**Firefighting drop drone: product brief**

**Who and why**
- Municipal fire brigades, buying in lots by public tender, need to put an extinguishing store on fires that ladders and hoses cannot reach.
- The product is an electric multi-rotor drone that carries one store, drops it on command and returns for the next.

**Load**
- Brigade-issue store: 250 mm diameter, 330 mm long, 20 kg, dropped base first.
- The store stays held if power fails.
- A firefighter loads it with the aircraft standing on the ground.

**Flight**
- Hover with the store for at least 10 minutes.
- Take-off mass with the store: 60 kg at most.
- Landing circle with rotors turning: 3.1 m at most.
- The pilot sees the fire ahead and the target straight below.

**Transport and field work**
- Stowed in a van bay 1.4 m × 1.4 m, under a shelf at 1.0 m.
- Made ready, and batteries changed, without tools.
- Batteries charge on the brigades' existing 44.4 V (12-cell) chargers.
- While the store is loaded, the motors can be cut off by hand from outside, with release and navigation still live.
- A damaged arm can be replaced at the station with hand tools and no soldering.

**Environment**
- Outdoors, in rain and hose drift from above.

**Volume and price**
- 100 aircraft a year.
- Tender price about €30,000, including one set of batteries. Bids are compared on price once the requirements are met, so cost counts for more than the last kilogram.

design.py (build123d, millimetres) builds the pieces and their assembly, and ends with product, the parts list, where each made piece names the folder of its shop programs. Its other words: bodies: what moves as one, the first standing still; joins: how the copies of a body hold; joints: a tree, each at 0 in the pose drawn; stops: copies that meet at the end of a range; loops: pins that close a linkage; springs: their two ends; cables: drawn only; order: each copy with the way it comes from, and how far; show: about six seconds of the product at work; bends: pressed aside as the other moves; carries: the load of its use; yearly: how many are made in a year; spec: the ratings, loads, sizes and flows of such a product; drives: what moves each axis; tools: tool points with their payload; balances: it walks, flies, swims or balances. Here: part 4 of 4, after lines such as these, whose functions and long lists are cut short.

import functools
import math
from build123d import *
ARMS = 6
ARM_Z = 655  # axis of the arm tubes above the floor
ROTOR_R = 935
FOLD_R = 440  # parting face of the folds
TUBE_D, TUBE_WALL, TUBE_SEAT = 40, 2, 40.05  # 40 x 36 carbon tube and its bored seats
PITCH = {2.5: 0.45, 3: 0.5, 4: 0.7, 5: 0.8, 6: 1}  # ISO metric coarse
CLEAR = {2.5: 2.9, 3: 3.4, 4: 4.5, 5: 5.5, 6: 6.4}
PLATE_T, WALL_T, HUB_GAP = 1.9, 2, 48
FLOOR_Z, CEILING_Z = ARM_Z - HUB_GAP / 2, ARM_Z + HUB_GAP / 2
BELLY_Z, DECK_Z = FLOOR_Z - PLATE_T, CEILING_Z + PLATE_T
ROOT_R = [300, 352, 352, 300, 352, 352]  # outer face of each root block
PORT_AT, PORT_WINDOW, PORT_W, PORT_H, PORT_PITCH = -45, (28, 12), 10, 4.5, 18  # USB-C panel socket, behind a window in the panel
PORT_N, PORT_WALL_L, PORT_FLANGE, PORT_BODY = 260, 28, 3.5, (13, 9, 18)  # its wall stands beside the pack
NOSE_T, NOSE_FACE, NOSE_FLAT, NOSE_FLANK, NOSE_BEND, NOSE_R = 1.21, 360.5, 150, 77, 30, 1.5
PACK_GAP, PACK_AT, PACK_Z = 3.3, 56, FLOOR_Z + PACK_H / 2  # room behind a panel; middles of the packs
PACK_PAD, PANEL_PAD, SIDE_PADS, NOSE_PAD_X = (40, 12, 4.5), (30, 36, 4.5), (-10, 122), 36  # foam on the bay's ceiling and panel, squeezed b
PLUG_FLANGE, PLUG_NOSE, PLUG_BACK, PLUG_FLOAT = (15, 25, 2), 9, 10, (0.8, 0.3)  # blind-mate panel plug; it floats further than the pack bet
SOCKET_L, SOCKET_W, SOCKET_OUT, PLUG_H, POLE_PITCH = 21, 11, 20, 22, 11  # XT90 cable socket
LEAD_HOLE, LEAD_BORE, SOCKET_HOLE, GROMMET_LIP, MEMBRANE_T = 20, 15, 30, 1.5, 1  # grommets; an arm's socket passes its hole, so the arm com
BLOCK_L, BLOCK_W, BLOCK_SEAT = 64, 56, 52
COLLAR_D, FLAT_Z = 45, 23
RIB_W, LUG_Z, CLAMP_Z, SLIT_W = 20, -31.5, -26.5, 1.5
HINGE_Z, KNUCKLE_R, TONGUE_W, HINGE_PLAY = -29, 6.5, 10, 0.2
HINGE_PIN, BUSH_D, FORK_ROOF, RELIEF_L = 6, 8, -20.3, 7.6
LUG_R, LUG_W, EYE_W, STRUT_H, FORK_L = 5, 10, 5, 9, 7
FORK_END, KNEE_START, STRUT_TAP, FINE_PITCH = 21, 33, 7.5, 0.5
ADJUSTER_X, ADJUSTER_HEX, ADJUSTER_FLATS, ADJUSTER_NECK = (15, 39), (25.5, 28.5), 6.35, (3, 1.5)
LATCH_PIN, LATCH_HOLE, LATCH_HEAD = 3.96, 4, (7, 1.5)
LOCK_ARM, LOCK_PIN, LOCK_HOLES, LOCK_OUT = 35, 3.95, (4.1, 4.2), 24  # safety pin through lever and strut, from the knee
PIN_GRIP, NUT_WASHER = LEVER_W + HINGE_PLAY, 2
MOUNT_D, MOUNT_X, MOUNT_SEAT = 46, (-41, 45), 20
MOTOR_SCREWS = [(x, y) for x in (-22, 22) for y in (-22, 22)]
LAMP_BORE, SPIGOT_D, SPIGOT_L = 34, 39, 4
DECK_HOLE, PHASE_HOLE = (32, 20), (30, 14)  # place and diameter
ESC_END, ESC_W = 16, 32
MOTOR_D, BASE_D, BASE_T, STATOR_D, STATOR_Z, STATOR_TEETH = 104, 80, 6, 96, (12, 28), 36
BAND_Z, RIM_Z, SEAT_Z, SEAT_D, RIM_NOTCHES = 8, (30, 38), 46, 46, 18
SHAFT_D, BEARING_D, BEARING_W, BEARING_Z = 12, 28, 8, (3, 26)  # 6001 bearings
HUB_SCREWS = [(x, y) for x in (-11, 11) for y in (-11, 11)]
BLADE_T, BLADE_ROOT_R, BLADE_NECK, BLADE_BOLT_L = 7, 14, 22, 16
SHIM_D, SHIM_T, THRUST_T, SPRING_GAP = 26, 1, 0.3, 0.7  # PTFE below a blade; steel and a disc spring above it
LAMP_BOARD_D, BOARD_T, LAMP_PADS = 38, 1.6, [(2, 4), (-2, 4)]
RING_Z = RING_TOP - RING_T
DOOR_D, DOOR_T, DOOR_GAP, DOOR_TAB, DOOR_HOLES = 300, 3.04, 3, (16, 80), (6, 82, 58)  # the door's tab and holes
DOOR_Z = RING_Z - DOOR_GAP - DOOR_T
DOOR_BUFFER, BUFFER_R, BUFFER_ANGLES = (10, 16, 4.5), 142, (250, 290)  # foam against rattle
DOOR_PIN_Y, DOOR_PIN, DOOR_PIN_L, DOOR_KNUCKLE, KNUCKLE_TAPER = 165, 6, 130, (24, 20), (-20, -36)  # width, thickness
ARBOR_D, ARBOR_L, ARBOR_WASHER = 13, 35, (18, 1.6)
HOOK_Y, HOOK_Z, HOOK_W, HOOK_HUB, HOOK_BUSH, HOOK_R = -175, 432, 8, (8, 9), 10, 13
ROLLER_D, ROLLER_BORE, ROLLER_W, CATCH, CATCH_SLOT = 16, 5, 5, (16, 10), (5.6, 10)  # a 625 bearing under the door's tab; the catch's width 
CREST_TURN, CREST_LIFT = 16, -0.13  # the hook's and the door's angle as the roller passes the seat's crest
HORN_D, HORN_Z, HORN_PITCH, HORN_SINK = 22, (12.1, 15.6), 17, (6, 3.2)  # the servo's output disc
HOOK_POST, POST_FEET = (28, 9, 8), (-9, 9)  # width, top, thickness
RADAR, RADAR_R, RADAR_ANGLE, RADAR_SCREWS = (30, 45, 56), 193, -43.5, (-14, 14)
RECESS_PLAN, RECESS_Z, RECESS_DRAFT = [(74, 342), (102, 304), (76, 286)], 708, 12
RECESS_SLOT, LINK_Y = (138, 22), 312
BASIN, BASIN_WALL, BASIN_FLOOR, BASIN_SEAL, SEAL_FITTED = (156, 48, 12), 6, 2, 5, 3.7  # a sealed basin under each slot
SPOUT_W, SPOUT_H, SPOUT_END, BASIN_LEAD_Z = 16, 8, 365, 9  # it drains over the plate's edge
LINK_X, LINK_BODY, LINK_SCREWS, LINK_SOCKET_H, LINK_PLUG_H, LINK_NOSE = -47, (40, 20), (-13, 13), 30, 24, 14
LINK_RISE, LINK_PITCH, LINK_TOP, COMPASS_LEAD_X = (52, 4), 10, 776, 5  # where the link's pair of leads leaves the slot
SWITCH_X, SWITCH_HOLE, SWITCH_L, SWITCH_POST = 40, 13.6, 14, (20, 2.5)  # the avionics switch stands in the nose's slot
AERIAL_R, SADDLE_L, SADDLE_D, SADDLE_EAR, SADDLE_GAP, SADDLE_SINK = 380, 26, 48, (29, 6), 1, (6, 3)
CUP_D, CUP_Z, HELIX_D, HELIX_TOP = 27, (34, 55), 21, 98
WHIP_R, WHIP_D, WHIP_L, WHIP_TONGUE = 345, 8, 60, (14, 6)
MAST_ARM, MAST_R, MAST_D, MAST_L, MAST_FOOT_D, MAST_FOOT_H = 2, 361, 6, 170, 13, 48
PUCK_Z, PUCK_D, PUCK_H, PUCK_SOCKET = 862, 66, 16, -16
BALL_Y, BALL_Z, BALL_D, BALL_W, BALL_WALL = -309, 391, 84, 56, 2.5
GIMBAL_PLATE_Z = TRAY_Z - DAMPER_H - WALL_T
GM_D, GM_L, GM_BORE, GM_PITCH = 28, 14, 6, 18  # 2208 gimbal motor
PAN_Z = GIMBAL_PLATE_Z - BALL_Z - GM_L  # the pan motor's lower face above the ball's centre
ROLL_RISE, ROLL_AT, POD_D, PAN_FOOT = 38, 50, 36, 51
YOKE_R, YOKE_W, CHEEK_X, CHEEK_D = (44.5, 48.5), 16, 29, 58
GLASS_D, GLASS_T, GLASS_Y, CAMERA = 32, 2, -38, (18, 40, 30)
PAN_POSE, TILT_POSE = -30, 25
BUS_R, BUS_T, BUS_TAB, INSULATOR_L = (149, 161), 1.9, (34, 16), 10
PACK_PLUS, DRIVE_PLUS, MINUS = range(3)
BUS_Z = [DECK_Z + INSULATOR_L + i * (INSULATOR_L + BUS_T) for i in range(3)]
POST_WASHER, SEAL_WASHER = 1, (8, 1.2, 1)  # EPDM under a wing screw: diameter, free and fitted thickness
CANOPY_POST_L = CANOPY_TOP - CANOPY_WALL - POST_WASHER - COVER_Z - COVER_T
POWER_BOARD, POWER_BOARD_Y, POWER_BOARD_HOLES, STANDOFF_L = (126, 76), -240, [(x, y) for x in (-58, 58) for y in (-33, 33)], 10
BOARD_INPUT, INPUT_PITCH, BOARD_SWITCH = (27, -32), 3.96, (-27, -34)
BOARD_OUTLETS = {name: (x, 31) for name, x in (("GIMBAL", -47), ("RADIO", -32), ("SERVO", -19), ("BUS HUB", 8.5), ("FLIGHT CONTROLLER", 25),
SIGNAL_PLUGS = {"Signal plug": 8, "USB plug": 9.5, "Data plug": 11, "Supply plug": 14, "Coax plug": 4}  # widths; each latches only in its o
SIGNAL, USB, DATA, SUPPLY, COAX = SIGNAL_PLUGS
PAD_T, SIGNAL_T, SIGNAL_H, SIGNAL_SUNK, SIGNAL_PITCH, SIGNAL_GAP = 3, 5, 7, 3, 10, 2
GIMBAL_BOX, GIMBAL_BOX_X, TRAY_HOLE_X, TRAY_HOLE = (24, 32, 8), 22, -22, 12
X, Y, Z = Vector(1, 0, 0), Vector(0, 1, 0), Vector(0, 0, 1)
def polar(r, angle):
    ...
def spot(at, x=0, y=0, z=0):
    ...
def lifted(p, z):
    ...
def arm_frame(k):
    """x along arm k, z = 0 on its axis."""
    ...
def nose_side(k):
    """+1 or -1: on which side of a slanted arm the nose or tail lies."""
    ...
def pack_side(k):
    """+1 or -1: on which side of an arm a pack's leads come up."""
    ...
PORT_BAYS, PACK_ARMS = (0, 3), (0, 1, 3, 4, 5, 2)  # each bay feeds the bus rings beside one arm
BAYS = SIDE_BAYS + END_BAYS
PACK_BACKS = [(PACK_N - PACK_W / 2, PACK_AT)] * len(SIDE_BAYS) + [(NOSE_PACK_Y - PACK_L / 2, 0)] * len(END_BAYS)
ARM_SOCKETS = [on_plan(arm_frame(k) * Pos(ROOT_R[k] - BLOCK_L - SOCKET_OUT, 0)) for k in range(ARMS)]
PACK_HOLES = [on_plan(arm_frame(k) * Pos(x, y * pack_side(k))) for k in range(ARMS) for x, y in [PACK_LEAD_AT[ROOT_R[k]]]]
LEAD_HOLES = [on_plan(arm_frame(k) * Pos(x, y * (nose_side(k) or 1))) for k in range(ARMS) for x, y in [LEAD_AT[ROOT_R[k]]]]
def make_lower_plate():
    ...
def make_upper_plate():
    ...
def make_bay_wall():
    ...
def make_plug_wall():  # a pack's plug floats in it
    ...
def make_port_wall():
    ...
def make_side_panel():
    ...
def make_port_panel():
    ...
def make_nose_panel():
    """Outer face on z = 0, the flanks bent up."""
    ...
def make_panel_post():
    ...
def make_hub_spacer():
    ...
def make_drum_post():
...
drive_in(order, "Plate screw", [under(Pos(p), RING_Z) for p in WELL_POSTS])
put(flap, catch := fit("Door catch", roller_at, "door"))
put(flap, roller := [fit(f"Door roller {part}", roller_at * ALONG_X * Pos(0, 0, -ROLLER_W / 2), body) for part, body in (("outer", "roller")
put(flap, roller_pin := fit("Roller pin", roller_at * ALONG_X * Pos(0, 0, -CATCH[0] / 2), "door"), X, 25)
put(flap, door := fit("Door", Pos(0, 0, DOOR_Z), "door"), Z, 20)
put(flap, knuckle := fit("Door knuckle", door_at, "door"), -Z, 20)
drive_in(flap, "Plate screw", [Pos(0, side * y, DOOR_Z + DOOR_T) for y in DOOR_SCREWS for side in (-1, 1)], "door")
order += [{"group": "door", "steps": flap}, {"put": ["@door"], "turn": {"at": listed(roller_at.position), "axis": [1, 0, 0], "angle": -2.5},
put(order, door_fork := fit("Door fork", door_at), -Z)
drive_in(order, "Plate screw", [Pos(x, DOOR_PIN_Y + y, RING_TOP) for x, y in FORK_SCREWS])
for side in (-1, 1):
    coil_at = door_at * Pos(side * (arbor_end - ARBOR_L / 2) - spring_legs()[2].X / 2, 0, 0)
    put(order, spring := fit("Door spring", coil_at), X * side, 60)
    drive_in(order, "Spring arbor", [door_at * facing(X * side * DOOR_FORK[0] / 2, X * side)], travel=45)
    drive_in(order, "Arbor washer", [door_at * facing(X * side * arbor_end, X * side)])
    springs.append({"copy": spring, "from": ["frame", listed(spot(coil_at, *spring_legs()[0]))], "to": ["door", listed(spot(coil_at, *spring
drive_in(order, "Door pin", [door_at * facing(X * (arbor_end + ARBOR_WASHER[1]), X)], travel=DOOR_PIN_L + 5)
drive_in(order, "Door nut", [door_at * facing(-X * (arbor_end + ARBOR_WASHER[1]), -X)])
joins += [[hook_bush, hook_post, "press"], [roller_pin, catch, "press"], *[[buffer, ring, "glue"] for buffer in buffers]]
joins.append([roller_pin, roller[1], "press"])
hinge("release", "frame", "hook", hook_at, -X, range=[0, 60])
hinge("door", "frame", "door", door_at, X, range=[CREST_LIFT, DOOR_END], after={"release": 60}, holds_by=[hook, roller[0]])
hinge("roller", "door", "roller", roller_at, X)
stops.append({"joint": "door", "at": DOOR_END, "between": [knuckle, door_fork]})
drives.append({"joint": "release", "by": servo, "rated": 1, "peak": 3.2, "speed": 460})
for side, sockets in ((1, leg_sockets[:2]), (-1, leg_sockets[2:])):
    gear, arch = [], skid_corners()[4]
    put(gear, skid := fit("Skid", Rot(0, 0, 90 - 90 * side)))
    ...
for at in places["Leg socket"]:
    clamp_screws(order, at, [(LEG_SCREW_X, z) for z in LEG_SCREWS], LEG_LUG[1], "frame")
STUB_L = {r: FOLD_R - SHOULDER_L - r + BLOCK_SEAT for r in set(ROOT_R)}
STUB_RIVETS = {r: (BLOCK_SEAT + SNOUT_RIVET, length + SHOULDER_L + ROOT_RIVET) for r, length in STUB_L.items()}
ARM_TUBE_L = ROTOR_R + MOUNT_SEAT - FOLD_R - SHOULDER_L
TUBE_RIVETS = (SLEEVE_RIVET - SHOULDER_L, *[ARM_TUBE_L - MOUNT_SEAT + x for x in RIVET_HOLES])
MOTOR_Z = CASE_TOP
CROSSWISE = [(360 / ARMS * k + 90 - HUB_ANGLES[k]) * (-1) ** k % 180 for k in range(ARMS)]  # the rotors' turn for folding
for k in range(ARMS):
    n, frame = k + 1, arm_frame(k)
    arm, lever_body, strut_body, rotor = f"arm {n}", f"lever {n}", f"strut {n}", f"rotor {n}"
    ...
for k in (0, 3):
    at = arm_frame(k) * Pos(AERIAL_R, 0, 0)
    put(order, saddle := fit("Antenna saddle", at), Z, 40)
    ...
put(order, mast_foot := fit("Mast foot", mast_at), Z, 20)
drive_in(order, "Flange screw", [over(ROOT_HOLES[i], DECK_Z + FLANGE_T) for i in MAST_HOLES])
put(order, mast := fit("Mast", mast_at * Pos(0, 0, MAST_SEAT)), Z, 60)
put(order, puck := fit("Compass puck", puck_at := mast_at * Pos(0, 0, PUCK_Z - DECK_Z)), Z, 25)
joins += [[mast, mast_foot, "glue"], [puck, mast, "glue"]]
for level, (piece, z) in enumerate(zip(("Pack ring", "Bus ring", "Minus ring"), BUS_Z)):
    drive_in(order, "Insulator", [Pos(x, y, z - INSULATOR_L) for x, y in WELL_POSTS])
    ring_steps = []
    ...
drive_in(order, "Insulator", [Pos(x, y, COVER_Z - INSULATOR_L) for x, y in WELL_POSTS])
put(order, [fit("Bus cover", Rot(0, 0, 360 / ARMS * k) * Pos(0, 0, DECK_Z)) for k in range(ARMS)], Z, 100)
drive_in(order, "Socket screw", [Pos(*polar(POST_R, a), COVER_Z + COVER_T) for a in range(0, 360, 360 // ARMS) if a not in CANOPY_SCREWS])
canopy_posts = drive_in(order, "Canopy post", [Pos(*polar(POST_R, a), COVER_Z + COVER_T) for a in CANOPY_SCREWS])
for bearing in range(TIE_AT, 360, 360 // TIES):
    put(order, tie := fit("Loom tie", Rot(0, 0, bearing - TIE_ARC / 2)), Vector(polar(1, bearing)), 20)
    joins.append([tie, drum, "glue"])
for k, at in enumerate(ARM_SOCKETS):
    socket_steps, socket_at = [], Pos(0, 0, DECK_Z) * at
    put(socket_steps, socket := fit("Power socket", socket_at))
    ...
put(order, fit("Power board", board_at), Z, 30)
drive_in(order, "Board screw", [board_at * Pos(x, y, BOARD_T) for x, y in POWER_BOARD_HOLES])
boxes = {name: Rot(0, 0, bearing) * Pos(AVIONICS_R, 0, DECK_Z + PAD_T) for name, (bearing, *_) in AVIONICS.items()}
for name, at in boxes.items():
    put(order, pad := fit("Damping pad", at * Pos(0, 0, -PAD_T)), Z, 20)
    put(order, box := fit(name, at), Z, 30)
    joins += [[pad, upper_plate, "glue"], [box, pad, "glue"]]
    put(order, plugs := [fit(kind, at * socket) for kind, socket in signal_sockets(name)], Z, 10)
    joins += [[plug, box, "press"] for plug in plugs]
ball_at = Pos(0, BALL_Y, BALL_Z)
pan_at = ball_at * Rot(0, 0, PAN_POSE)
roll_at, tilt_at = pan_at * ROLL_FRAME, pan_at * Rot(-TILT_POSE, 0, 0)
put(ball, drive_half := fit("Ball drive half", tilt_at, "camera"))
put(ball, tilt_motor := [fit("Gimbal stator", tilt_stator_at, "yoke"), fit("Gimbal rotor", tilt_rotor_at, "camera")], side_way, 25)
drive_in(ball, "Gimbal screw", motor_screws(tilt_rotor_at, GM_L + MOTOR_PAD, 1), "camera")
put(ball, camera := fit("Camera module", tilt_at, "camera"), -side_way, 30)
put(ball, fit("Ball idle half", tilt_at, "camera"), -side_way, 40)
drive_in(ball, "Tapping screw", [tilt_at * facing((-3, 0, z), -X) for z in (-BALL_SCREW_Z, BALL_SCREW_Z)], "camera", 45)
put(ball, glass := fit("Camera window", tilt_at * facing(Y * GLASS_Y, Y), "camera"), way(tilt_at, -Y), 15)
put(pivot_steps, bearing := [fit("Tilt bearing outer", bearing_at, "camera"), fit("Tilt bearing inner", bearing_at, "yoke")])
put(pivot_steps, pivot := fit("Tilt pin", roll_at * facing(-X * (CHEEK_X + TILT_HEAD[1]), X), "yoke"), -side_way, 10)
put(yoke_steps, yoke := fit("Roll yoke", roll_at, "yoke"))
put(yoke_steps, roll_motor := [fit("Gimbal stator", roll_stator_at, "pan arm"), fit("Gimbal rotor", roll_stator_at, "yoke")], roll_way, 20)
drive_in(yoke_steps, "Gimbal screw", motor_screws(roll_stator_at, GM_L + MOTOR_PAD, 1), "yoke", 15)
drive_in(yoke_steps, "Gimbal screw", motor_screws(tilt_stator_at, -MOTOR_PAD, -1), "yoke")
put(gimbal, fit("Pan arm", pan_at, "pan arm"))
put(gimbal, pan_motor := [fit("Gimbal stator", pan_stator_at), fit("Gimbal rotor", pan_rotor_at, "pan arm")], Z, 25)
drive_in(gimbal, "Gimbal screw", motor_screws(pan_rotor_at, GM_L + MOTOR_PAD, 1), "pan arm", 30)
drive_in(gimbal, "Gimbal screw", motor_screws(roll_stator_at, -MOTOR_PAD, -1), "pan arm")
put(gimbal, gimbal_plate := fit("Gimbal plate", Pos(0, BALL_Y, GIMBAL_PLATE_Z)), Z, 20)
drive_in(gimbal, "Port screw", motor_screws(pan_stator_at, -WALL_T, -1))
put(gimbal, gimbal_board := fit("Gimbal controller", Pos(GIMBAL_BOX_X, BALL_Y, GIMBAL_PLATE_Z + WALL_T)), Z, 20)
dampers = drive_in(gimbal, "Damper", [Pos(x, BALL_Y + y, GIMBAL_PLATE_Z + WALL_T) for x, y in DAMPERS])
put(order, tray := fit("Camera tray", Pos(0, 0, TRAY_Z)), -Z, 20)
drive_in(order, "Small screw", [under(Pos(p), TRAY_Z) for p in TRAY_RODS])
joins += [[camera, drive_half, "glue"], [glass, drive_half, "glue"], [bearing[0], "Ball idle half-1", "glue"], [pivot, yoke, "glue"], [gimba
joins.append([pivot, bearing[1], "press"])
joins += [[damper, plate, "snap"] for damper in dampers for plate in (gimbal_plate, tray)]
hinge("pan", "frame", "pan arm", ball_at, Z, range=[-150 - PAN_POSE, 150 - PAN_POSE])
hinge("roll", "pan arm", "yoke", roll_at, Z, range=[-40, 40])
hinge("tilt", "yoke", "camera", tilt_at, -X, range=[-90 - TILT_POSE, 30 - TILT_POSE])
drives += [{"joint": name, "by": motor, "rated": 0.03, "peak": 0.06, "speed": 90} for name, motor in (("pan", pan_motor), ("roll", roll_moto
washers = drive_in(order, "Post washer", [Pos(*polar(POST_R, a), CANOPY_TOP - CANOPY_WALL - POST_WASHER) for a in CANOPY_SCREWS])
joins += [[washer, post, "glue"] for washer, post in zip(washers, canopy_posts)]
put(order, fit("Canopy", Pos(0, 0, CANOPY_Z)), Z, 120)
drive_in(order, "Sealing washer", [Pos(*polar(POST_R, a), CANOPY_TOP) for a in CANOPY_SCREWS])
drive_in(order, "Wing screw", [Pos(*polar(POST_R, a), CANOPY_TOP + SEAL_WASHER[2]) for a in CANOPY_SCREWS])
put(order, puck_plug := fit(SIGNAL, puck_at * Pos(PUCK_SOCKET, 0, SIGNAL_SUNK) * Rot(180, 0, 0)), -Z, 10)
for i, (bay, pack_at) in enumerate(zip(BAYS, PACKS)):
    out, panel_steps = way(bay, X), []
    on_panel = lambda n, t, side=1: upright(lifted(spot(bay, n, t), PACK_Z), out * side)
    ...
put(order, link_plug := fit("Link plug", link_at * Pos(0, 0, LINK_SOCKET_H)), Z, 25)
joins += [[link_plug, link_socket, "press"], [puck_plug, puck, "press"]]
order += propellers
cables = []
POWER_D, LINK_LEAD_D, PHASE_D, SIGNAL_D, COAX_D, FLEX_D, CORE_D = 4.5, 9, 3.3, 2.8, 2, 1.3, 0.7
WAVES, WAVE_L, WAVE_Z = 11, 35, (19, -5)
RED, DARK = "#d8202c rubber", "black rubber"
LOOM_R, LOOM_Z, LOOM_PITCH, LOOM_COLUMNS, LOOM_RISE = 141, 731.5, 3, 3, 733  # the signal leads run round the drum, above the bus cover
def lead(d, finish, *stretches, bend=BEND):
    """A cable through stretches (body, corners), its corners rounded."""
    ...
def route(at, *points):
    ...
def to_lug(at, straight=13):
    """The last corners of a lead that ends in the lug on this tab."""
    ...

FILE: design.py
def round_the_drum(d, start, end):
    """A signal lead between two places on the deck; start and end each run from the lead's own end to above the deck."""
    level = next(loom_levels)
    r, z = LOOM_R + LOOM_PITCH * (level % LOOM_COLUMNS), LOOM_Z + LOOM_PITCH * (level // LOOM_COLUMNS)
    first, last = [math.degrees(math.atan2(p.Y, p.X)) for p in (start[-1][1][-1], end[-1][1][-1])]
    turn = (last - first + 180) % 360 - 180
    steps = math.ceil(abs(turn) / 15) or 1
    arc = [(r, first), *[(r / math.cos(math.radians(turn / steps / 2)), first + turn * (i + 0.5) / steps) for i in range(steps)], (r, last)]
    lead(d, DARK, *start, ("frame", [(*polar(*p), z) for p in arc] * (abs(turn) > 12)), *[(body, points[::-1]) for body, points in reversed(end)])


def rising(p):
    return [("frame", [p, lifted(p, LOOM_RISE)])]


def plugged(name, kind):
    """From the next free socket of this kind in a module."""
    return rising(free_sockets[name, kind].pop(0))


def outlet(name):
    return rising(spot(board_at, *BOARD_OUTLETS[name], BOARD_T))


def through_deck(k, x, y, *below):
    """Along the corners below, and up through a lead hole of arm k."""
    p = spot(LEAD_HOLES[k], x, y * (nose_side(k) or 1))
    return [("frame", [*below[:-1], lifted(p, below[-1]), lifted(p, LOOM_RISE)])]


loom_levels = iter(range(30))
free_sockets = {(name, kind): [spot(at * socket, z=SIGNAL_H) for its, socket in signal_sockets(name) if its == kind] for name, at in boxes.items() for kind in SIGNAL_PLUGS}
POLES, SOCKET_END, PLUG_TOP = ((MINUS, DARK, -POLE_PITCH / 2), (PACK_PLUS, RED, POLE_PITCH / 2)), CEILING_Z - 3, DECK_Z + PLUG_H

for bay, (n, t), k in zip(BAYS, PACK_BACKS, PACK_ARMS):
    hole = (bay.inverse() * PACK_HOLES[k]).position
    inner, side = n - PLUG_BACK + 3.5, math.copysign(1, hole.Y - t)
    behind = route(bay, (inner, t + side * SOCKET_W / 2), (inner, hole.Y - side * (8 if hole.X - inner > 20 else 20)))
    below = lambda z, x, y: [lifted(p, PACK_Z + z) for p in (*behind, spot(PACK_HOLES[k], x, y * pack_side(k)))]
    for ring, colour, z in POLES:
        corners, (near, end) = below(z, -1.5, z / 2), to_lug(PACK_TABS[ring][k], 4)
        lead(POWER_D, colour, ("frame", [*corners, lifted(corners[-1], end.Z), near, end]), bend=3)
    corners = below(0, 3.5, 0)
    round_the_drum(SIGNAL_D, [("frame", [*corners, lifted(corners[-1], LOOM_RISE)])], plugged("Bus hub", SIGNAL))

for k, socket_at in enumerate(ARM_SOCKETS):
    frame, arm = arm_frame(k), f"arm {k + 1}"
    unit_at = frame * Pos(ROTOR_R, 0, 0)

    def along_arm(y, z):
        """Through stub, fold and tube; it lies in waves in the tube, which pay out the 37 mm that the fold takes."""
        waves = [(FOLD_R + 20 + WAVE_L * (i + 1), y, z + WAVE_Z[i % 2]) for i in range(WAVES)]
        return [("frame", route(frame, (FOLD_R - 20, y, z))), (arm, route(frame, (FOLD_R + 20, y, z), *waves, (waves[-1][0] + WAVE_L, y, z)))]

    for ring, colour, y in ((MINUS, DARK, pack_side(k) * POLE_PITCH / 2), (DRIVE_PLUS, RED, -pack_side(k) * POLE_PITCH / 2)):
        pole, z, (near, end) = spot(socket_at, 0, y), -6, to_lug(ARM_TABS[ring][k], 11)
        lead(POWER_D, colour, ("frame", [lifted(pole, PLUG_TOP), lifted(pole, end.Z + 5 * (ring == MINUS)), near, end]), bend=3)
        lead(POWER_D, colour, ("frame", [lifted(pole, SOCKET_END), lifted(pole, ARM_Z + z)]), *along_arm(y, z), (arm, route(unit_at, (36, 0.8 * y, z), (36, 0.8 * y, 33), (ESC_END, 2.2 * y, 33))))
    up, z = spot(LEAD_HOLES[k], 4, 0), -9
    inboard = [("frame", [spot(frame, ROOT_R[k] - BLOCK_L, 0, z), lifted(up, ARM_Z + z), lifted(up, LOOM_RISE)])]
    outboard = [(arm, route(unit_at, (ESC_END, -6, 26), (39, 0, 26), (39, 0, z))), *[(body, points[::-1]) for body, points in reversed(along_arm(0, z))]]
    round_the_drum(SIGNAL_D, outboard + inboard, plugged("Bus hub", SIGNAL))
    for x, y in ((-2.2, 0), (1.2, -2), (1.2, 2)):
        lead(PHASE_D, DARK, (arm, route(unit_at, (ESC_END, 1.8 * y, 30), (PHASE_HOLE[0] + x, y, 30), (PHASE_HOLE[0] + x, y, MOTOR_Z + STATOR_Z[0]))))
    for _, colour, y in POLES:
        lead(FLEX_D, colour, (arm, route(unit_at, (ESC_END, y / 6, 25), (25, y / 6, 25), (25, y / 6, LAMP_PADS[0][1]), (MOUNT_X[1] + SPIGOT_L, math.copysign(LAMP_PADS[0][0], y), LAMP_PADS[0][1]))))

rise_x, rise_y, basin_z, plug_top = LINK_RISE[0], LINK_Y + LINK_RISE[1], DECK_Z + BASIN_LEAD_Z, DECK_Z + BASIN_FLOOR + LINK_SOCKET_H + LINK_PLUG_H
arch_r = LINK_TOP - plug_top
for ring, side in ((PACK_PLUS, 1), (DRIVE_PLUS, -1)):
    near, end = to_lug(LINK_TABS[ring][0])
    x = rise_x + side * LINK_PITCH / 2
    lead(LINK_LEAD_D, RED, ("frame", [end, near, (x, LINK_Y - 40, basin_z), (x, rise_y, basin_z), (x, rise_y, plug_top)]), bend=3)
    for angle in range(15, 181, 15):  # over the arch, the pair makes half a twist
        out, up = polar(1, angle)
        along, across = polar(side * LINK_PITCH / 2, angle)
        centre = Vector((rise_x + LINK_X) / 2 + out * (rise_x - LINK_X) / 2, rise_y - LINK_RISE[1] * angle / 180, plug_top + up * arch_r)
        at = centre + Vector(out * along, across, up * along)
        cables[-1]["through"].append(["frame", listed(at), listed(Vector(-up * (rise_x - LINK_X) / 2, 0, out * arch_r).normalized())])
for ring, colour, pole in ((PACK_PLUS, RED, -1), (MINUS, DARK, 0), (DRIVE_PLUS, RED, 1)):
    pin, (near, end) = spot(board_at, BOARD_INPUT[0] + pole * INPUT_PITCH, BOARD_INPUT[1], BOARD_T), to_lug(BOARD_TABS[ring][0], 9.5)
    lead(SIGNAL_D, colour, ("frame", [pin, lifted(pin, BUS_Z[MINUS] + 5.2), *[lifted(near, BUS_Z[MINUS] + 5.2)] * (ring == PACK_PLUS), near, end]), bend=3)
for colour, x in ((DARK, -CORE_D), (RED, CORE_D)):
    pin = spot(board_at, BOARD_SWITCH[0] + x, BOARD_SWITCH[1], BOARD_T)
    under_switch = route(switch_at, (x, 0, -SWITCH_L), *[(x, y, DECK_Z + 4 - RECESS_Z) for y in (0, BASIN[1] / 2 + 5)], (x, BASIN[1] / 2 + 5, -7))
    lead(FLEX_D, colour, ("frame", [*under_switch, lifted(pin, RECESS_Z - 7), pin]))

for k in (0, 3):
    frame = arm_frame(k)
    helix = route(frame, (AERIAL_R, 0, CUP_Z[0] + 6), (AERIAL_R, 0, CUP_Z[0] - 5), (AERIAL_R - 24, 0, CUP_Z[0] - 5), (352, -30, 16), (350, -30, -40), (322, -12, -78), (285, -4, -42))
    round_the_drum(COAX_D, through_deck(k, -2, -4, *helix, ARM_Z - 38), plugged("Satellite receiver", COAX))
    round_the_drum(COAX_D, through_deck(k, -2, 4, spot(frame, WHIP_R - WHIP_D / 2 - 0.5, 0, -35), ARM_Z - 35), plugged("Radio", COAX))
for at, up, name in zip(places["Service port"], (spot(PACK_HOLES[0], 3, -3.2), spot(LEAD_HOLES[3], -2, 0)), ("Flight controller", "Radio")):
    round_the_drum(SIGNAL_D, [("frame", [spot(at, z=-PORT_BODY[2]), lifted(up, PACK_Z), lifted(up, LOOM_RISE)])], plugged(name, USB))
under_puck = spot(puck_at, PUCK_SOCKET, 0, SIGNAL_SUNK - SIGNAL_H)
into_slot = [(COMPASS_LEAD_X, y, z) for y, z in ((LINK_Y, 734), (LINK_Y, basin_z), (LINK_Y - 45, basin_z), (LINK_Y - 45, LOOM_RISE))]
round_the_drum(COAX_D, [("frame", [under_puck, lifted(under_puck, 790), (-100, 334, 736), (-25, 334, 734), *into_slot[:-1], Vector(into_slot[-1])])], plugged("Bus hub", SIGNAL))
radar_top, servo_top = spot(RADAR_AT, z=RING_Z), spot(servo_at, 0, SERVO_MID + SERVO_L / 2, 5 - SERVO_DOWN)
round_the_drum(SIGNAL_D, through_deck(5, -3, 3, radar_top, lifted(radar_top, 560), 600), plugged("Bus hub", SIGNAL))
for name in ("Flight controller", "Satellite receiver"):
    round_the_drum(SIGNAL_D, plugged(name, SIGNAL), plugged("Bus hub", SIGNAL))
round_the_drum(SIGNAL_D, plugged("Radio", DATA), plugged("Flight controller", DATA))

box_face, box_z = GIMBAL_BOX_X - GIMBAL_BOX[0] / 2, GIMBAL_PLATE_Z + WALL_T + GIMBAL_BOX[2] / 2
to_gimbal = lambda side: through_deck(4, -3, 1.6 * side + 1, (box_face, BALL_Y + 11 * side, box_z + 1), *[(TRAY_HOLE_X, BALL_Y + 1.6 * side, z) for z in (box_z + 1, 540)], 590)
round_the_drum(SIGNAL_D, to_gimbal(1), plugged("Radio", DATA))
for name, start in zip(BOARD_OUTLETS, (to_gimbal(-1), plugged("Radio", SUPPLY), through_deck(5, 1, 4.5, servo_top, lifted(servo_top, 560), 600), plugged("Bus hub", SUPPLY),
                                       plugged("Flight controller", SUPPLY), plugged("Flight controller", SUPPLY))):
    round_the_drum(SIGNAL_D, start, outlet(name))

# The gimbal's leads twist in the motors' hollow shafts.
pan_top, bridge_z, roll_back = PAN_Z + GM_L, PAN_Z - 10, ROLL_AT + GM_L
for y in (-CORE_D, 0, CORE_D):
    lead(CORE_D, DARK, ("frame", [(box_face, BALL_Y + 4 + y, box_z + 2), (-GM_PITCH / 2, BALL_Y + y, box_z + 2), spot(ball_at, -GM_PITCH / 2, y, pan_top)]))
for last, x, up in [("camera", 0, 0)] + [(motor, x, i * CORE_D) for motor, x in (("roll", -1.2), ("tilt", 1.2)) for i in (-1, 0, 1)]:
    rear = -3.4 if last == "roll" else x
    stretches = [("frame", [(box_face, BALL_Y + x, box_z + 1 + up), *route(ball_at, (up, x, box_z + 1 + up - BALL_Z), (up, x, pan_top - 2))]),
                 ("pan arm", route(pan_at, (x, up, bridge_z + 7), (x, up, bridge_z + up), (x, 50, bridge_z + up)) + route(roll_at, (rear, -10, roll_back + 14 + up), (rear, up, roll_back + 14 + up), (rear, up, roll_back)))]
    if last != "roll":
        y, r = x + up - 0.8, YOKE_R[0] - 1.3
        inside = [(r * math.sin(math.radians(a)), y, r * math.cos(math.radians(a))) for a in (10, 21, 32, 43)]
        stretches.append(("yoke", route(roll_at, (0, y, ROLL_AT - 1), (0, y, r), *inside, (CHEEK_X + 5.5, y, 14), *[(CHEEK_X + dx, y, 7 * (last == "tilt")) for dx in (5.5, 0)])))
    if last == "camera":
        stretches.append(("camera", route(tilt_at, (CHEEK_X - GM_L, 0, 0), (CAMERA[0] / 2, 0, 0))))
    lead(FLEX_D if last == "camera" else CORE_D, DARK, *stretches)


def copies(piece, shape):
    return [at * shape for at in places[piece]]


if __name__ == "__main__":
    assembly = Compound(children=[
        *copies("Lower plate", make_lower_plate()),  # Lower plate
        *copies("Upper plate", make_upper_plate()),  # Upper plate
        *copies("Bay wall", make_bay_wall()),  # Bay wall
        *copies("Side panel", make_side_panel()),  # Side panel
        *copies("Port panel", make_port_panel()),  # Port panel
        *copies("Nose panel", make_nose_panel()),  # Nose panel
        *copies("Panel post", make_panel_post()),  # Panel post
        *copies("Hub spacer", make_hub_spacer()),  # Hub spacer
        *copies("Root block", make_root_block()),  # Root block
        *copies("Fold root", make_fold_root()),  # Fold root
        *copies("Fold sleeve", make_fold_sleeve()),  # Fold sleeve
        *copies("Latch lever", make_latch_lever()),  # Latch lever
        *copies("Latch strut", make_latch_strut()),  # Latch strut
        *copies("Latch pin", make_latch_pin()),  # Latch pin
        *copies("Motor mount", make_motor_mount()),  # Motor mount
        *copies("Controller housing", make_controller_housing()),  # Controller housing
        *copies("Propeller hub", make_propeller_hub()),  # Propeller hub
        *copies("Propeller clamp", make_propeller_clamp()),  # Propeller clamp
        *copies("Lamp lens", make_lamp_lens()),  # Lamp lens
        *copies("Lamp board", make_lamp_board()),  # Lamp board
        *copies("Skid", make_skid()),  # Skid
        *copies("Skid sleeve", make_skid_sleeve()),  # Skid sleeve
        *copies("Leg socket", make_leg_socket()),  # Leg socket
        *copies("Drum", make_drum()),  # Drum
        *copies("Seam strip", make_seam_strip()),  # Seam strip
        *copies("Drum post", make_drum_post()),  # Drum post
        *copies("Drum ring", make_drum_ring()),  # Drum ring
        *copies("Plug wall", make_plug_wall()),  # Plug wall
        *copies("Door", make_door()),  # Door
        *copies("Door knuckle", make_door_knuckle()),  # Door knuckle
        *copies("Door fork", make_door_fork()),  # Door fork
        *copies("Release hook", make_release_hook()),  # Release hook
        *copies("Hook post", make_hook_post()),  # Hook post
        *copies("Servo mount", make_servo_mount()),  # Servo mount
        *copies("Canopy", make_canopy()),  # Canopy
        *copies("Antenna saddle", make_antenna_saddle()),  # Antenna saddle
        *copies("Antenna strap", make_antenna_strap()),  # Antenna strap
        *copies("Mast foot", make_mast_foot()),  # Mast foot
        *copies("Camera tray", make_camera_tray()),  # Camera tray
        *copies("Tray rod", make_tray_rod()),  # Tray rod
        *copies("Gimbal plate", make_gimbal_plate()),  # Gimbal plate
        *copies("Pan arm", make_pan_arm()),  # Pan arm
        *copies("Roll yoke", make_roll_yoke()),  # Roll yoke
        *copies("Ball drive half", make_ball_drive_half()),  # Ball drive half
        *copies("Ball idle half", make_ball_idle_half()),  # Ball idle half
        *copies("Bus ring", make_bus_ring()),  # Bus ring
        *copies("Power board", make_power_board()),  # Power board
        *copies("Pack ring", make_pack_ring()),  # Pack ring
        *copies("Minus ring", make_minus_ring()),  # Minus ring
        *copies("Bus cover", make_bus_cover()),  # Bus cover
        *copies("Link basin", make_link_basin()),  # Link basin
        *copies("Switch basin", make_switch_basin()),  # Switch basin
        *copies("Port wall", make_port_wall()),  # Port wall
        *copies("Strut fork", make_strut_fork()),  # Strut fork
        *copies("Strut adjuster", make_strut_adjuster()),  # Strut adjuster
        *copies("Door catch", make_door_catch()),  # Door catch
        *copies("Door spring", make_door_spring()),  # Door spring
        *copies("Motor base", make_motor_base()),  # Motor base
        *copies("Motor stator", make_motor_stator()),  # Motor stator

        *copies("Motor bell", make_motor_bell()),  # Motor bell
        *copies("Magnet ring", make_magnet_ring()),  # Magnet ring
        *copies("Speed controller", make_speed_controller()),  # Speed controller
        *copies("Blade CCW", make_blade_ccw()),  # Blade CCW
        *copies("Blade CW", make_blade_cw()),  # Blade CW
        *copies("Battery pack", make_battery_pack()),  # Battery pack
        *copies("Power socket", make_power_socket()),  # Power socket
        *copies("Power plug", make_power_plug()),  # Power plug
        *copies("Link socket", make_link_socket()),  # Link socket
        *copies("Link plug", make_link_plug()),  # Link plug
        *copies("Service port", make_service_port()),  # Service port
        *copies("Radio", make_radio()),  # Radio
        *copies("Helix antenna", make_helix_antenna()),  # Helix antenna
        *copies("Whip antenna", make_whip_antenna()),  # Whip antenna
        *copies("Compass puck", make_compass_puck()),  # Compass puck
        *copies("Rim seal", make_rim_seal()),  # Rim seal
        *copies("Servo output", make_servo_output()),  # Servo output
        *copies("Gimbal stator", make_gimbal_stator()),  # Gimbal stator
        *copies("Gimbal rotor", make_gimbal_rotor()),  # Gimbal rotor
        *copies("Camera module", make_camera_module()),  # Camera module
        *copies("Damper", make_damper()),  # Damper
        *copies("Pack plug", make_pack_plug()),  # Pack plug
        *copies("Loom tie", make_loom_tie()),  # Loom tie
        *copies("Avionics switch", make_avionics_switch()),  # Avionics switch
        *copies("Basin seal", make_basin_seal()),  # Basin seal
        *copies("Arm fuse", make_arm_fuse()),  # Arm fuse
        *copies("Fuse bush", make_fuse_bush()),  # Fuse bush
        *copies("Lead lug", cable_lug("Lead lug")),  # Lead lug
        *copies("Fuse lug", cable_lug("Fuse lug")),  # Fuse lug
        *copies("Link lug", cable_lug("Link lug")),  # Link lug
        *copies("Board lug", cable_lug("Board lug")),  # Board lug
        *copies("Clinch nut", make_clinch_nut()),  # Clinch nut
        *copies("Panel stud", panel_stud(PLATE_T)),  # Panel stud
        *copies("Nose stud", panel_stud(NOSE_T)),  # Nose stud
        *copies("Stud receptacle", make_stud_receptacle()),  # Stud receptacle
        *copies("Collar rivet", blind_rivet(COLLAR_D)),  # Collar rivet
        *copies("Mount rivet", blind_rivet(MOUNT_D)),  # Mount rivet
        *copies("Safety pin", make_safety_pin()),  # Safety pin
        *copies("Tapping screw", make_tapping_screw()),  # Tapping screw
        *copies("Wing screw", make_wing_screw()),  # Wing screw
        *copies("Stud", make_stud()),  # Stud
        *copies("Signal plug", signal_plug(SIGNAL)),  # Signal plug
        *copies("USB plug", signal_plug(USB)),  # USB plug
        *copies("Data plug", signal_plug(DATA)),  # Data plug
        *copies("Supply plug", signal_plug(SUPPLY)),  # Supply plug
        *copies("Coax plug", signal_plug(COAX)),  # Coax plug
        *copies("Disc spring", make_disc_spring()),  # Disc spring
        *copies("Grommet", grommet(LEAD_HOLE, LEAD_BORE)),  # Grommet
        *copies("Deck grommet", make_deck_grommet()),  # Deck grommet
        *copies("Socket grommet", make_socket_grommet()),  # Socket grommet
        *copies("Release servo", make_servo_case()),  # Release servo
        *copies("Radar altimeter", make_radar()),  # Radar altimeter
        *copies("Fold nut", hex_nut(5, *LOCK_NUTS[5])),  # Fold nut
        *copies("Door nut", hex_nut(6, *LOCK_NUTS[6])),  # Door nut
        *copies("Strut nut", hex_nut(*THIN_NUT)),  # Strut nut
        *copies("Fine nut", hex_nut(*THIN_NUT)),  # Fine nut
        *copies("Latch clip", make_e_clip()),  # Latch clip
        *copies("Long stub", carbon_tube(STUB_L[ROOT_R[0]], STUB_RIVETS[ROOT_R[0]])),  # Long stub
        *copies("Short stub", carbon_tube(STUB_L[ROOT_R[1]], STUB_RIVETS[ROOT_R[1]])),  # Short stub
        *copies("Arm tube", carbon_tube(ARM_TUBE_L, TUBE_RIVETS)),  # Arm tube
        *copies("Mast", sleeve_of(MAST_D, MAST_D - 2, MAST_L)),  # Mast
        *copies("Motor bearing", sleeve_of(BEARING_D, SHAFT_D + 0.02, BEARING_W)),  # Motor bearing
        *copies("Fold bush", sleeve_of(BUSH_D + 0.03, HINGE_PIN + 0.02, TONGUE_W)),  # Fold bush
        *copies("Tilt bearing outer", sleeve_of(9, 5.64, 4)),  # Tilt bearing outer
        *copies("Tilt bearing inner", sleeve_of(5.6, 4, 4)),  # Tilt bearing inner
        *copies("Tilt pin", make_tilt_pin()),  # Tilt pin
        *copies("Strut pin", sleeve_of(LATCH_HOLE, 0, LUG_W)),  # Strut pin
        *copies("Door pin", cap_screw(DOOR_PIN, DOOR_PIN_L)),  # Door pin
        *copies("Spring arbor", sleeve_of(ARBOR_D, 6.2, ARBOR_L)),  # Spring arbor
        *copies("Arbor washer", sleeve_of(ARBOR_WASHER[0], CLEAR[6], ARBOR_WASHER[1])),  # Arbor washer
        *copies("Hook bush", sleeve_of(HOOK_BUSH + 0.03, HOOK_HUB[0] + 0.02, HOOK_POST[2])),  # Hook bush
        *copies("Door roller outer", sleeve_of(ROLLER_D, 8.54, ROLLER_W)),  # Door roller outer
        *copies("Door roller inner", sleeve_of(8.5, ROLLER_BORE, ROLLER_W)),  # Door roller inner
        *copies("Roller pin", sleeve_of(ROLLER_BORE, 0, CATCH[0])),  # Roller pin
        *copies("Blade shim", sleeve_of(SHIM_D, 6.2, SHIM_T)),  # Blade shim
        *copies("Thrust washer", sleeve_of(SHIM_D, 6.2, THRUST_T)),  # Thrust washer
        *copies("Lead bush", sleeve_of(PHASE_HOLE[1] + 0.8, 11, 8)),  # Lead bush
        *copies("Camera window", sleeve_of(GLASS_D, 0, GLASS_T)),  # Camera window
        *copies("Flight controller", module("Flight controller")),  # Flight controller
        *copies("Bus hub", module("Bus hub")),  # Bus hub
        *copies("Satellite receiver", module("Satellite receiver")),  # Satellite receiver
        *copies("Gimbal controller", case_of(*GIMBAL_BOX, 1.5)),  # Gimbal controller
        *copies("Damping pad", case_of(32, 48, PAD_T, 1.5)),  # Damping pad
        *copies("Pack pad", case_of(*PACK_PAD, 4.5)),  # Pack pad
        *copies("Panel pad", case_of(*PANEL_PAD, 1.5)),  # Panel pad
        *copies("Door buffer", case_of(*DOOR_BUFFER, 1.5)),  # Door buffer
        *copies("Post washer", sleeve_of(9, 4.3, POST_WASHER)),  # Post washer
        *copies("Sealing washer", sleeve_of(SEAL_WASHER[0], 4, SEAL_WASHER[1])),  # Sealing washer
        *copies("Fold washer", sleeve_of(10, 5.3, NUT_WASHER)),  # Fold washer
        *copies("Insulator", standoff(4, 8, INSULATOR_L, 8, 7.5)),  # Insulator
        *copies("Canopy post", standoff(4, 8, CANOPY_POST_L, 8, 10)),  # Canopy post
        *copies("Board standoff", standoff(3, 5.5, STANDOFF_L, 0, STANDOFF_L)),  # Board standoff
        *copies("Fold pin", shoulder_screw(RIB_W)),  # Fold pin
        *copies("Blade bolt", shoulder_screw(BLADE_BOLT_L)),  # Blade bolt
        *copies("Plate screw", button_screw(4, 10)),  # Plate screw
        *copies("Socket screw", button_screw(4, 8)),  # Socket screw
        *copies("Lug screw", button_screw(5, 8)),  # Lug screw
        *copies("Fuse screw", button_screw(5, 20)),  # Fuse screw
        *copies("Flange screw", cap_screw(4, 16)),  # Flange screw
        *copies("Clamp screw", cap_screw(4, 16)),  # Clamp screw
        *copies("Motor screw", cap_screw(4, 35)),  # Motor screw
        *copies("Hub screw", cap_screw(4, 30)),  # Hub screw
        *copies("Small screw", button_screw(3, 8)),  # Small screw
        *copies("Board screw", button_screw(3, 6)),  # Board screw
        *copies("Horn screw", cap_screw(3, 8)),  # Horn screw
        *copies("Gimbal screw", cap_screw(2.5, 6)),  # Gimbal screw
        *copies("Port screw", button_screw(2.5, 5)),  # Port screw
    ])


def made(piece, material, finish, **more):
    return {piece: {"folder": piece.lower().replace(" ", "_"), "material": material, "finish": finish, **more}}


def bought(name, material, finish, grams, *threads, **more):
    return {"bought": name, "material": material, "finish": finish, "grams": grams, **({"threads": list(threads)} if threads else {}), **more}


def thread(d, start, end, male=False, pitch=None):
    return {"male": male, "d": d, "pitch": pitch or PITCH[d], "from": list(start), "to": list(end)}


def standard(name, finish="stainless steel"):
    return {"bought": name, "finish": finish}


LAMINATE, ALLOY, HARD_ALLOY, SHEET, STAINLESS = "phenolic laminate", "aluminium 6061-T6", "aluminium 7075-T6", "aluminium 5052-H32", "stainless steel 303"
CARBON, BLACK = "#1d1d1f plastic", "black anodised"
MOTOR = "brushless outrunner motor 9616, 110 KV, 12S, 50 A, 100 A peak, shaft 12"
GIMBAL_MOTOR = "brushless gimbal motor 2208 with driver and magnetic encoder, hollow shaft, 12 V, 0.06 N m peak"
SERVO, POWER_PLUG = "waterproof metal-geared servo 40 x 20, 7.4 V, 270 deg, 3.2 N m", "XT90-S anti-spark connector, keyed, 90 A"
LINK = "two-pole anti-spark connector, keyed and latching, 10 mm contacts, 250 A, 450 A peak"
MADE = [("Lower plate", HARD_ALLOY, BLACK), ("Upper plate", HARD_ALLOY, BLACK), ("Bay wall", LAMINATE, CARBON), ("Side panel", HARD_ALLOY, BLACK), ("Port panel", HARD_ALLOY, BLACK),
        ("Drum ring", HARD_ALLOY, BLACK), ("Camera tray", LAMINATE, CARBON), ("Gimbal plate", LAMINATE, CARBON), ("Nose panel", SHEET, BLACK), ("Seam strip", SHEET, BLACK),
        ("Panel post", ALLOY, BLACK), ("Hub spacer", ALLOY, BLACK), ("Drum post", ALLOY, BLACK), ("Tray rod", ALLOY, BLACK), ("Root block", ALLOY, BLACK), ("Leg socket", HARD_ALLOY, BLACK),
        ("Fold root", HARD_ALLOY, BLACK), ("Fold sleeve", HARD_ALLOY, BLACK), ("Latch lever", HARD_ALLOY, BLACK), ("Latch pin", "alloy steel 42CrMo4", "zinc steel"),
        ("Motor mount", ALLOY, "aluminium"), ("Controller housing", ALLOY, "aluminium"), ("Propeller hub", HARD_ALLOY, "aluminium"), ("Propeller clamp", HARD_ALLOY, "aluminium"),
        ("Lamp lens", "PC", "clear"), ("Lamp board", "FR4", "white plastic"), ("Power board", "FR4", "green plastic"), ("Skid", ALLOY, "black paint"), ("Skid sleeve", "rubber EPDM", "black rubber"),
        ("Plug wall", LAMINATE, CARBON), ("Door", HARD_ALLOY, BLACK), ("Door knuckle", ALLOY, BLACK), ("Door fork", ALLOY, BLACK), ("Release hook", STAINLESS, "stainless steel"), ("Hook post", ALLOY, BLACK),
        ("Servo mount", ALLOY, BLACK), ("Canopy", "ABS", "#e5263a paint"), ("Bus ring", "copper", "copper"),
        ("Antenna saddle", "ASA", "#5b5557 plastic"), ("Antenna strap", "ASA", "#5b5557 plastic"), ("Mast foot", ALLOY, BLACK),
        ("Pan arm", "ASA", "black plastic"), ("Roll yoke", "ASA", "black plastic"), ("Ball drive half", "ASA", "black plastic"), ("Ball idle half", "ASA", "black plastic"),
        ("Pack ring", "copper", "copper"), ("Minus ring", "copper", "copper"), ("Bus cover", "PC-ABS V0", "black plastic"), ("Link basin", "ASA", "black plastic"), ("Switch basin", "ASA", "black plastic"),
        ("Port wall", LAMINATE, CARBON), ("Door catch", ALLOY, BLACK), ("Door spring", "stainless spring steel 301", "stainless steel")]
shoulder_thread = thread(5, (0, 0, -2.4), (0, 0, -9.5), True)
tube_grams = lambda length: round(length * math.pi * (TUBE_D - TUBE_WALL) * TUBE_WALL * 1.55e-3)
rotors = lambda angle: {f"rotor {k + 1}": angle for k in range(ARMS)}

product = {
    "name": "Fire-rescue hexacopter",
    "yearly": 100,
    "pieces": {
        **{name: entry for row in MADE for name, entry in made(*row).items()},
        **made("Strut fork", HARD_ALLOY, BLACK, threads=[thread(4, X * FORK_END, X * (FORK_END - STRUT_TAP))]),
        **made("Latch strut", HARD_ALLOY, BLACK, threads=[thread(4, X * KNEE_START, X * (KNEE_START + STRUT_TAP), pitch=FINE_PITCH)]),
        **made("Strut adjuster", "alloy steel 42CrMo4", "zinc steel", threads=[thread(4, Z * ADJUSTER_X[0], Z * (ADJUSTER_HEX[0] - ADJUSTER_NECK[1]), True),
                                                                               thread(4, Z * ADJUSTER_X[1], Z * (ADJUSTER_HEX[1] + ADJUSTER_NECK[1]), True, FINE_PITCH)]),
        **made("Drum", SHEET, "#242426 paint", inside="#8d8a8c paint"),
        **made("Tilt pin", HARD_ALLOY, BLACK),
        "Arm tube": bought(f"carbon fibre tube 40 x 36, {ARM_TUBE_L} long, cross-drilled", "carbon fibre", CARBON, tube_grams(ARM_TUBE_L)),
        **{name: bought(f"carbon fibre tube 40 x 36, {STUB_L[r]} long, cross-drilled", "carbon fibre", CARBON, tube_grams(STUB_L[r])) for name, r in (("Long stub", ROOT_R[0]), ("Short stub", ROOT_R[1]))},
        "Mast": bought(f"carbon fibre tube 6 x 4, {MAST_L} long", "carbon fibre", CARBON, 4),
        "Motor base": bought(MOTOR, "aluminium", "aluminium", 85, *[thread(4, (x, y, 0), (x, y, STATOR_Z[0] - 2)) for x, y in MOTOR_SCREWS]),
        "Motor stator": bought(MOTOR, "copper on silicon steel", "copper", 350),
        "Motor bell": bought(MOTOR, "aluminium and steel", "aluminium", 105, *[thread(4, (x, y, SEAT_Z), (x, y, SEAT_Z - 9)) for x, y in HUB_SCREWS]),
        "Magnet ring": bought(MOTOR, "steel and magnets", "black paint", 150),
        "Motor bearing": bought(MOTOR, "bearing steel", "bright steel", 20),
        "Speed controller": bought("potted FOC speed controller, 12S, 80 A, 150 A peak, CAN, with 12 V lamp output", "potted circuit board", "black plastic", 110),
        "Blade CCW": bought("folding propeller blade 34 x 11.2 inch, anticlockwise", "carbon-filled nylon", "#737d92 plastic", 75),
        "Blade CW": bought("folding propeller blade 34 x 11.2 inch, clockwise", "carbon-filled nylon", "#737d92 plastic", 75),
        "Blade shim": bought("ptfe washer 6.2 x 26 x 1", "PTFE", "white plastic", 1),
        "Thrust washer": bought("hardened stainless shim 6.2 x 26 x 0.3", "stainless steel", "stainless steel", 1.2),
        "Disc spring": bought("stainless disc spring 18 x 6.2 x 0.5, 220 N at 0.7 high", "stainless spring steel", "stainless steel", 0.9, flexible=True),
        "Socket grommet": bought("split EPDM grommet for a 30 mm hole in 2 mm plate, with a window for an XT90", "rubber EPDM", "black rubber", 3.5),
        **{name: bought("blind rivet 3.2 x 8, dome, black stainless, grip 3 to 5", "stainless steel", "blackened steel", 0.6, set=True) for name in ("Collar rivet", "Mount rivet")},
        "Deck grommet": bought("EPDM membrane grommet, for leads to 15 together, for a 20 mm hole in 2 mm plate", "rubber EPDM", "black rubber", 1.7),
        "Grommet": bought("EPDM grommet, bore 15, for a 20 mm hole in 2 mm plate", "rubber EPDM", "black rubber", 1.5),
        "Lead bush": bought("silicone cable bush, bore 11, 8 long, for a 14 mm hole", "silicone", "black rubber", 0.6),
        "Blade bolt": bought("shoulder screw 6 x 16, M5, ISO 7379, 12.9, zinc flake, shoulder ground bare", "alloy steel 12.9", "zinc flake steel", 7.3, shoulder_thread),
        "Fold pin": bought("shoulder screw 6 x 20, M5, ISO 7379, 12.9, zinc flake, shoulder ground bare", "alloy steel 12.9", "zinc flake steel", 8.2, shoulder_thread),
        "Fold bush": bought("wrapped composite bush 6 x 8 x 10", "steel, bronze and PTFE", "bronze", 1.6),
        "Battery pack": bought("smart semi-solid lithium pack 12S, 44.4 V, 7 Ah, 12 C peak, cased, with two blind-mate outlets; its protection board has a fuse, thermistor, current sensor, "
                               "precharge switch and CAN", "lithium polymer cells", "#b9bcc2 plastic", 1500),
        **{name: bought("self-adhesive EPDM foam pad {:g} x {:g} x {:g}".format(*size), "foam", "black rubber", round(math.prod(size) * 0.15e-3, 1))
           for name, size in (("Pack pad", PACK_PAD), ("Panel pad", PANEL_PAD), ("Door buffer", DOOR_BUFFER))},
        "Loom tie": bought("nylon cable tie on a self-adhesive base", "PA6", "black plastic", 0.7),
        "Pack plug": bought("blind-mate panel plug, keyed, floating, snap-in, 90 A, with three signal contacts that make last", "PA6", "#f0b81c plastic", 12),
        **{name: bought(f"captive quarter-turn stud 5 mm with folding bail, push to lock, for a {grip} panel", "stainless steel", "blackened steel", 4) for name, grip in (("Panel stud", PLATE_T), ("Nose stud", NOSE_T))},
        "Stud receptacle": bought("press-in spring receptacle for a 5 mm quarter-turn stud", "stainless steel", "stainless steel", 3),
        "Avionics switch": bought("sealed latching push switch, snap-in, for a 13.6 hole, IP67, 24 V 0.2 A", "PA6", "#c9cbd0 plastic", 4),
        "Basin seal": bought("self-adhesive EPDM foam strip 6 x 5, 370 long", "foam", "black rubber", 1.6),
        "Arm fuse": bought("bolt-down cube fuse 80 A, 58 V", "ceramic and copper", "dark grey plastic", 18),
        "Fuse bush": bought("insulating shoulder bush 5.2 x 8 x 10", "phenolic", "#8a5a2b plastic", 0.8),
        **{name: bought(f"crimp lug {size}, tinned copper, sleeved", "copper", "zinc steel", grams)
           for name, size, grams in (("Lead lug", "4 mm2, M5", 2), ("Fuse lug", "4 mm2, M8", 2.5), ("Link lug", "25 mm2, M5", 10), ("Board lug", "1.5 mm2, M5", 1))},
        "Safety pin": bought("detent pin 4 x 16 with knob and spring ball, stainless, 15 N to pull", "stainless steel", "blackened steel", 3),
        "Fold washer": bought("stainless spacer washer 5.3 x 10 x 2", "stainless steel", "stainless steel", 0.9),
        "Strut pin": bought(f"hardened dowel pin {LATCH_HOLE} m6 x {LUG_W}, stainless, ISO 8734", "hardened stainless steel", "stainless steel", 1),
        "Spring arbor": bought(f"round spacer M6 x {ARBOR_L}, bore 6.2, outside {ARBOR_D}, glass-filled nylon", "pa6, glass-filled", "black plastic", 5),
        "Arbor washer": bought("large washer 6.4 x 18 x 1.6, ISO 7093, stainless", "stainless steel", "stainless steel", 2.8),
        "Hook bush": bought("wrapped composite bush 8 x 10 x 8", "steel, bronze and PTFE", "bronze", 1.7),
        "Damping pad": bought("double-sided damping foam pad 32 x 48 x 3", "foam", "dark grey plastic", 1),
        "Rim seal": bought("soft EPDM sponge edge trim for 0.5 to 1 mm sheet, 865 long", "foam", "black rubber", 20),
        "Power socket": bought(POWER_PLUG + ", cable socket", "PA6", "#f0b81c plastic", 8),
        "Power plug": bought(POWER_PLUG + ", cable plug", "PA6", "#f0b81c plastic", 8),
        "Link socket": bought(LINK + ", bridged panel socket", "PA6", "#e5263a plastic", 45, *[thread(4, (x, 0, 0), (x, 0, 8)) for x in LINK_SCREWS]),
        "Link plug": bought(LINK + ", touch-proof cable plug", "PA6", "#e5263a plastic", 40),
        **{name: bought(f"nylon pillar M4 x {length:.0f}, male-female", "PA6", "white plastic", grams, thread(4, (0, 0, 0), (0, 0, -8), True), thread(4, (0, 0, length), (0, 0, length - deep)))
           for name, length, deep, grams in (("Insulator", INSULATOR_L, 7.5, 1), ("Canopy post", CANOPY_POST_L, 10, 4))},
        **{name: bought(f"keyed locking {use} plug, {poles} poles, 1.25 mm pitch, 1 A a pole", "PA6", "white plastic", 0.3) for name, use, poles in ((SIGNAL, "CAN", 4), (USB, "USB", 5), (DATA, "data", 6))},
        SUPPLY: bought("keyed locking supply plug, 6 poles, 2 mm pitch, 3 A a pole; each voltage has a pole of its own", "PA6", "black plastic", 0.6),
        COAX: bought("MMCX coaxial crimp plug, 50 ohm", "brass", "brass", 0.6),
        "Board standoff": bought("brass pillar M3 x 10, tapped through", "brass", "brass", 1, thread(3, (0, 0, 0), (0, 0, STANDOFF_L))),
        "Service port": bought("USB-C panel socket with lead", "zinc", "zinc steel", 5, *[thread(2.5, (x, 0, 0), (x, 0, -PORT_FLANGE)) for x in (-PORT_PITCH / 2, PORT_PITCH / 2)]),
        "Flight controller": bought("flight controller module, two 5 V 1 A inlets, three inertial sensors and barometer", "aluminium", "dark grey paint", 90),
        "Bus hub": bought("CAN hub module, 16 ports, each with its own current limit, 12 V, with a 5 V regulator", "ABS", "black plastic", 45),
        "Radio": bought("control, data and video radio module with fan and motor-stop channel, 12 V 1 A", "aluminium", "black paint", 100),
        "Satellite receiver": bought("RTK satellite receiver module, two antennas, 5 V", "aluminium", "black paint", 60),
        "Compass puck": bought("satellite antenna and compass module, 5 V", "ABS", "#3b3436 plastic", 45),
        "Helix antenna": bought("helical satellite antenna 21 x 58", "ABS", "black plastic", 18),
        "Whip antenna": bought("2.4 GHz whip antenna with 6.35 spigot and lead", "TPU", "black plastic", 9),
        "Radar altimeter": bought("24 GHz radar altimeter module, 12 V 0.2 A", "ABS", "black plastic", 85, *[thread(3, (0, y, 0), (0, y, -7)) for y in RADAR_SCREWS]),
        "Release servo": bought(SERVO, "pa6, glass-filled", "black plastic", 63.8),
        "Servo output": bought(SERVO, "aluminium", "aluminium", 4, *[thread(3, (x, 0, HORN_Z[1]), (x, 0, HORN_Z[0])) for x in (-HORN_PITCH / 2, HORN_PITCH / 2)]),
        "Gimbal stator": bought(GIMBAL_MOTOR, "aluminium and steel", BLACK, 22, *[thread(2.5, (x, 0, 0), (x, 0, 4)) for x in (-GM_PITCH / 2, GM_PITCH / 2)]),
        "Gimbal rotor": bought(GIMBAL_MOTOR, "aluminium and steel", BLACK, 17, *[thread(2.5, (x, 0, GM_L), (x, 0, GM_L - 4)) for x in (-GM_PITCH / 2, GM_PITCH / 2)]),
        "Gimbal controller": bought("three-axis gimbal controller module, 12 V 1 A", "ABS", "black plastic", 12),
        "Camera module": bought("zoom camera module with rate gyro, 12 V 0.3 A", "aluminium and glass", "black plastic", 55),
        "Camera window": bought("coated glass window 32 x 2", "glass", "clear", 4),
        "Damper": bought("silicone gimbal damper ball 18 x 21", "silicone", "white rubber", 2),
        "Wing screw": bought("wing screw M4 x 12, DIN 316, black zinc steel", "zinc steel", "blackened steel", 3, thread(4, (0, 0, 0), (0, 0, -12), True)),
        "Sealing washer": bought("captive EPDM sealing washer M4, {:g} x {:g}".format(*SEAL_WASHER), "rubber EPDM", "black rubber", 0.1),
        "Post washer": bought("self-adhesive nylon washer 4.3 x 9 x 1", "PA6", "white plastic", 0.1),
        "Tilt bearing outer": standard("BEARING 684"), "Tilt bearing inner": standard("BEARING 684"),
        "Door roller outer": standard("BEARING 625"), "Door roller inner": standard("BEARING 625"),
        "Roller pin": standard("ISO2338 5x16"), "Door pin": standard(f"ISO4762 M6x{DOOR_PIN_L}"), "Door nut": standard("ISO7040 M6"),
        "Strut nut": standard("ISO4035 M4"), "Fine nut": standard("ISO4035 M4x0.5"), "Clinch nut": standard("CLINCH M5"), "Lug screw": standard("ISO7380 M5x8"), "Fuse screw": standard("ISO7380 M5x20"),
        "Latch clip": standard("DIN6799 3.2"), "Fold nut": standard("ISO7040 M5"), "Stud": standard("ROD M4x20"),
        "Plate screw": standard("ISO7380 M4x10"), "Socket screw": standard("ISO7380 M4x8"), "Small screw": standard("ISO7380 M3x8"), "Board screw": standard("ISO7380 M3x6"),
        "Port screw": standard("ISO7380 M2.5x5"), "Flange screw": standard("ISO4762 M4x16"), "Clamp screw": standard("ISO4762 M4x16"), "Motor screw": standard("ISO4762 M4x35"),
        "Hub screw": standard("ISO4762 M4x30"), "Horn screw": standard("ISO4762 M3x8"), "Gimbal screw": standard("ISO4762 M2.5x6"),
        "Tapping screw": standard("TAPPING 2.9x9.5"),
    },

    "bodies": bodies, "joins": joins, "joints": joints, "stops": stops, "loops": loops, "springs": springs, "drives": drives, "cables": cables, "order": order,
    "bends": [[buffer, door] for buffer in buffers],
    "balances": True,
    "tools": [{"on": door, "at": [0, 0, DOOR_Z + DOOR_T], "payload_kg": 20}],
    "carries": [{"on": [door], "newtons": 200}],
    "spec": {"grams": 34000, "volts": 44.4},
    "show": [
        {"move": {**rotors(720), "pan": 90, "tilt": -60}, "seconds": 1.5, "steady": True},
        {"move": {**rotors(810), "release": CREST_TURN, "door": CREST_LIFT}, "seconds": 0.2, "steady": True},
        {"move": {**rotors(1080), "pan": -PAN_POSE, "roll": 25, "tilt": -110, "release": 60}, "seconds": 0.6, "steady": True},
        {"move": {**rotors(1440), "roll": 0, "door": 90}, "seconds": 0.8, "steady": True},  # the store pushes the door open
        {"move": {**{f"rotor {k + 1}": 1800 + CROSSWISE[k] for k in range(ARMS)}, "door": CREST_LIFT, "pan": 0, "tilt": 0}, "seconds": 1},  # its springs shut it
        {"move": {"release": CREST_TURN}, "seconds": 0.2, "steady": True},
        {"move": {"release": 0, "door": 0, **{f"lock {k + 1}": LOCK_OUT for k in (0, 3)}}, "seconds": 0.3, "steady": True},
        {"move": {f"latch {k + 1}": KNEE_END for k in (0, 3)}, "seconds": 1.1},
        {"move": {f"latch {k + 1}": 0 for k in (0, 3)}, "seconds": 1},
        {"move": {f"lock {k + 1}": 0 for k in (0, 3)}, "seconds": 0.3},
    ],
}
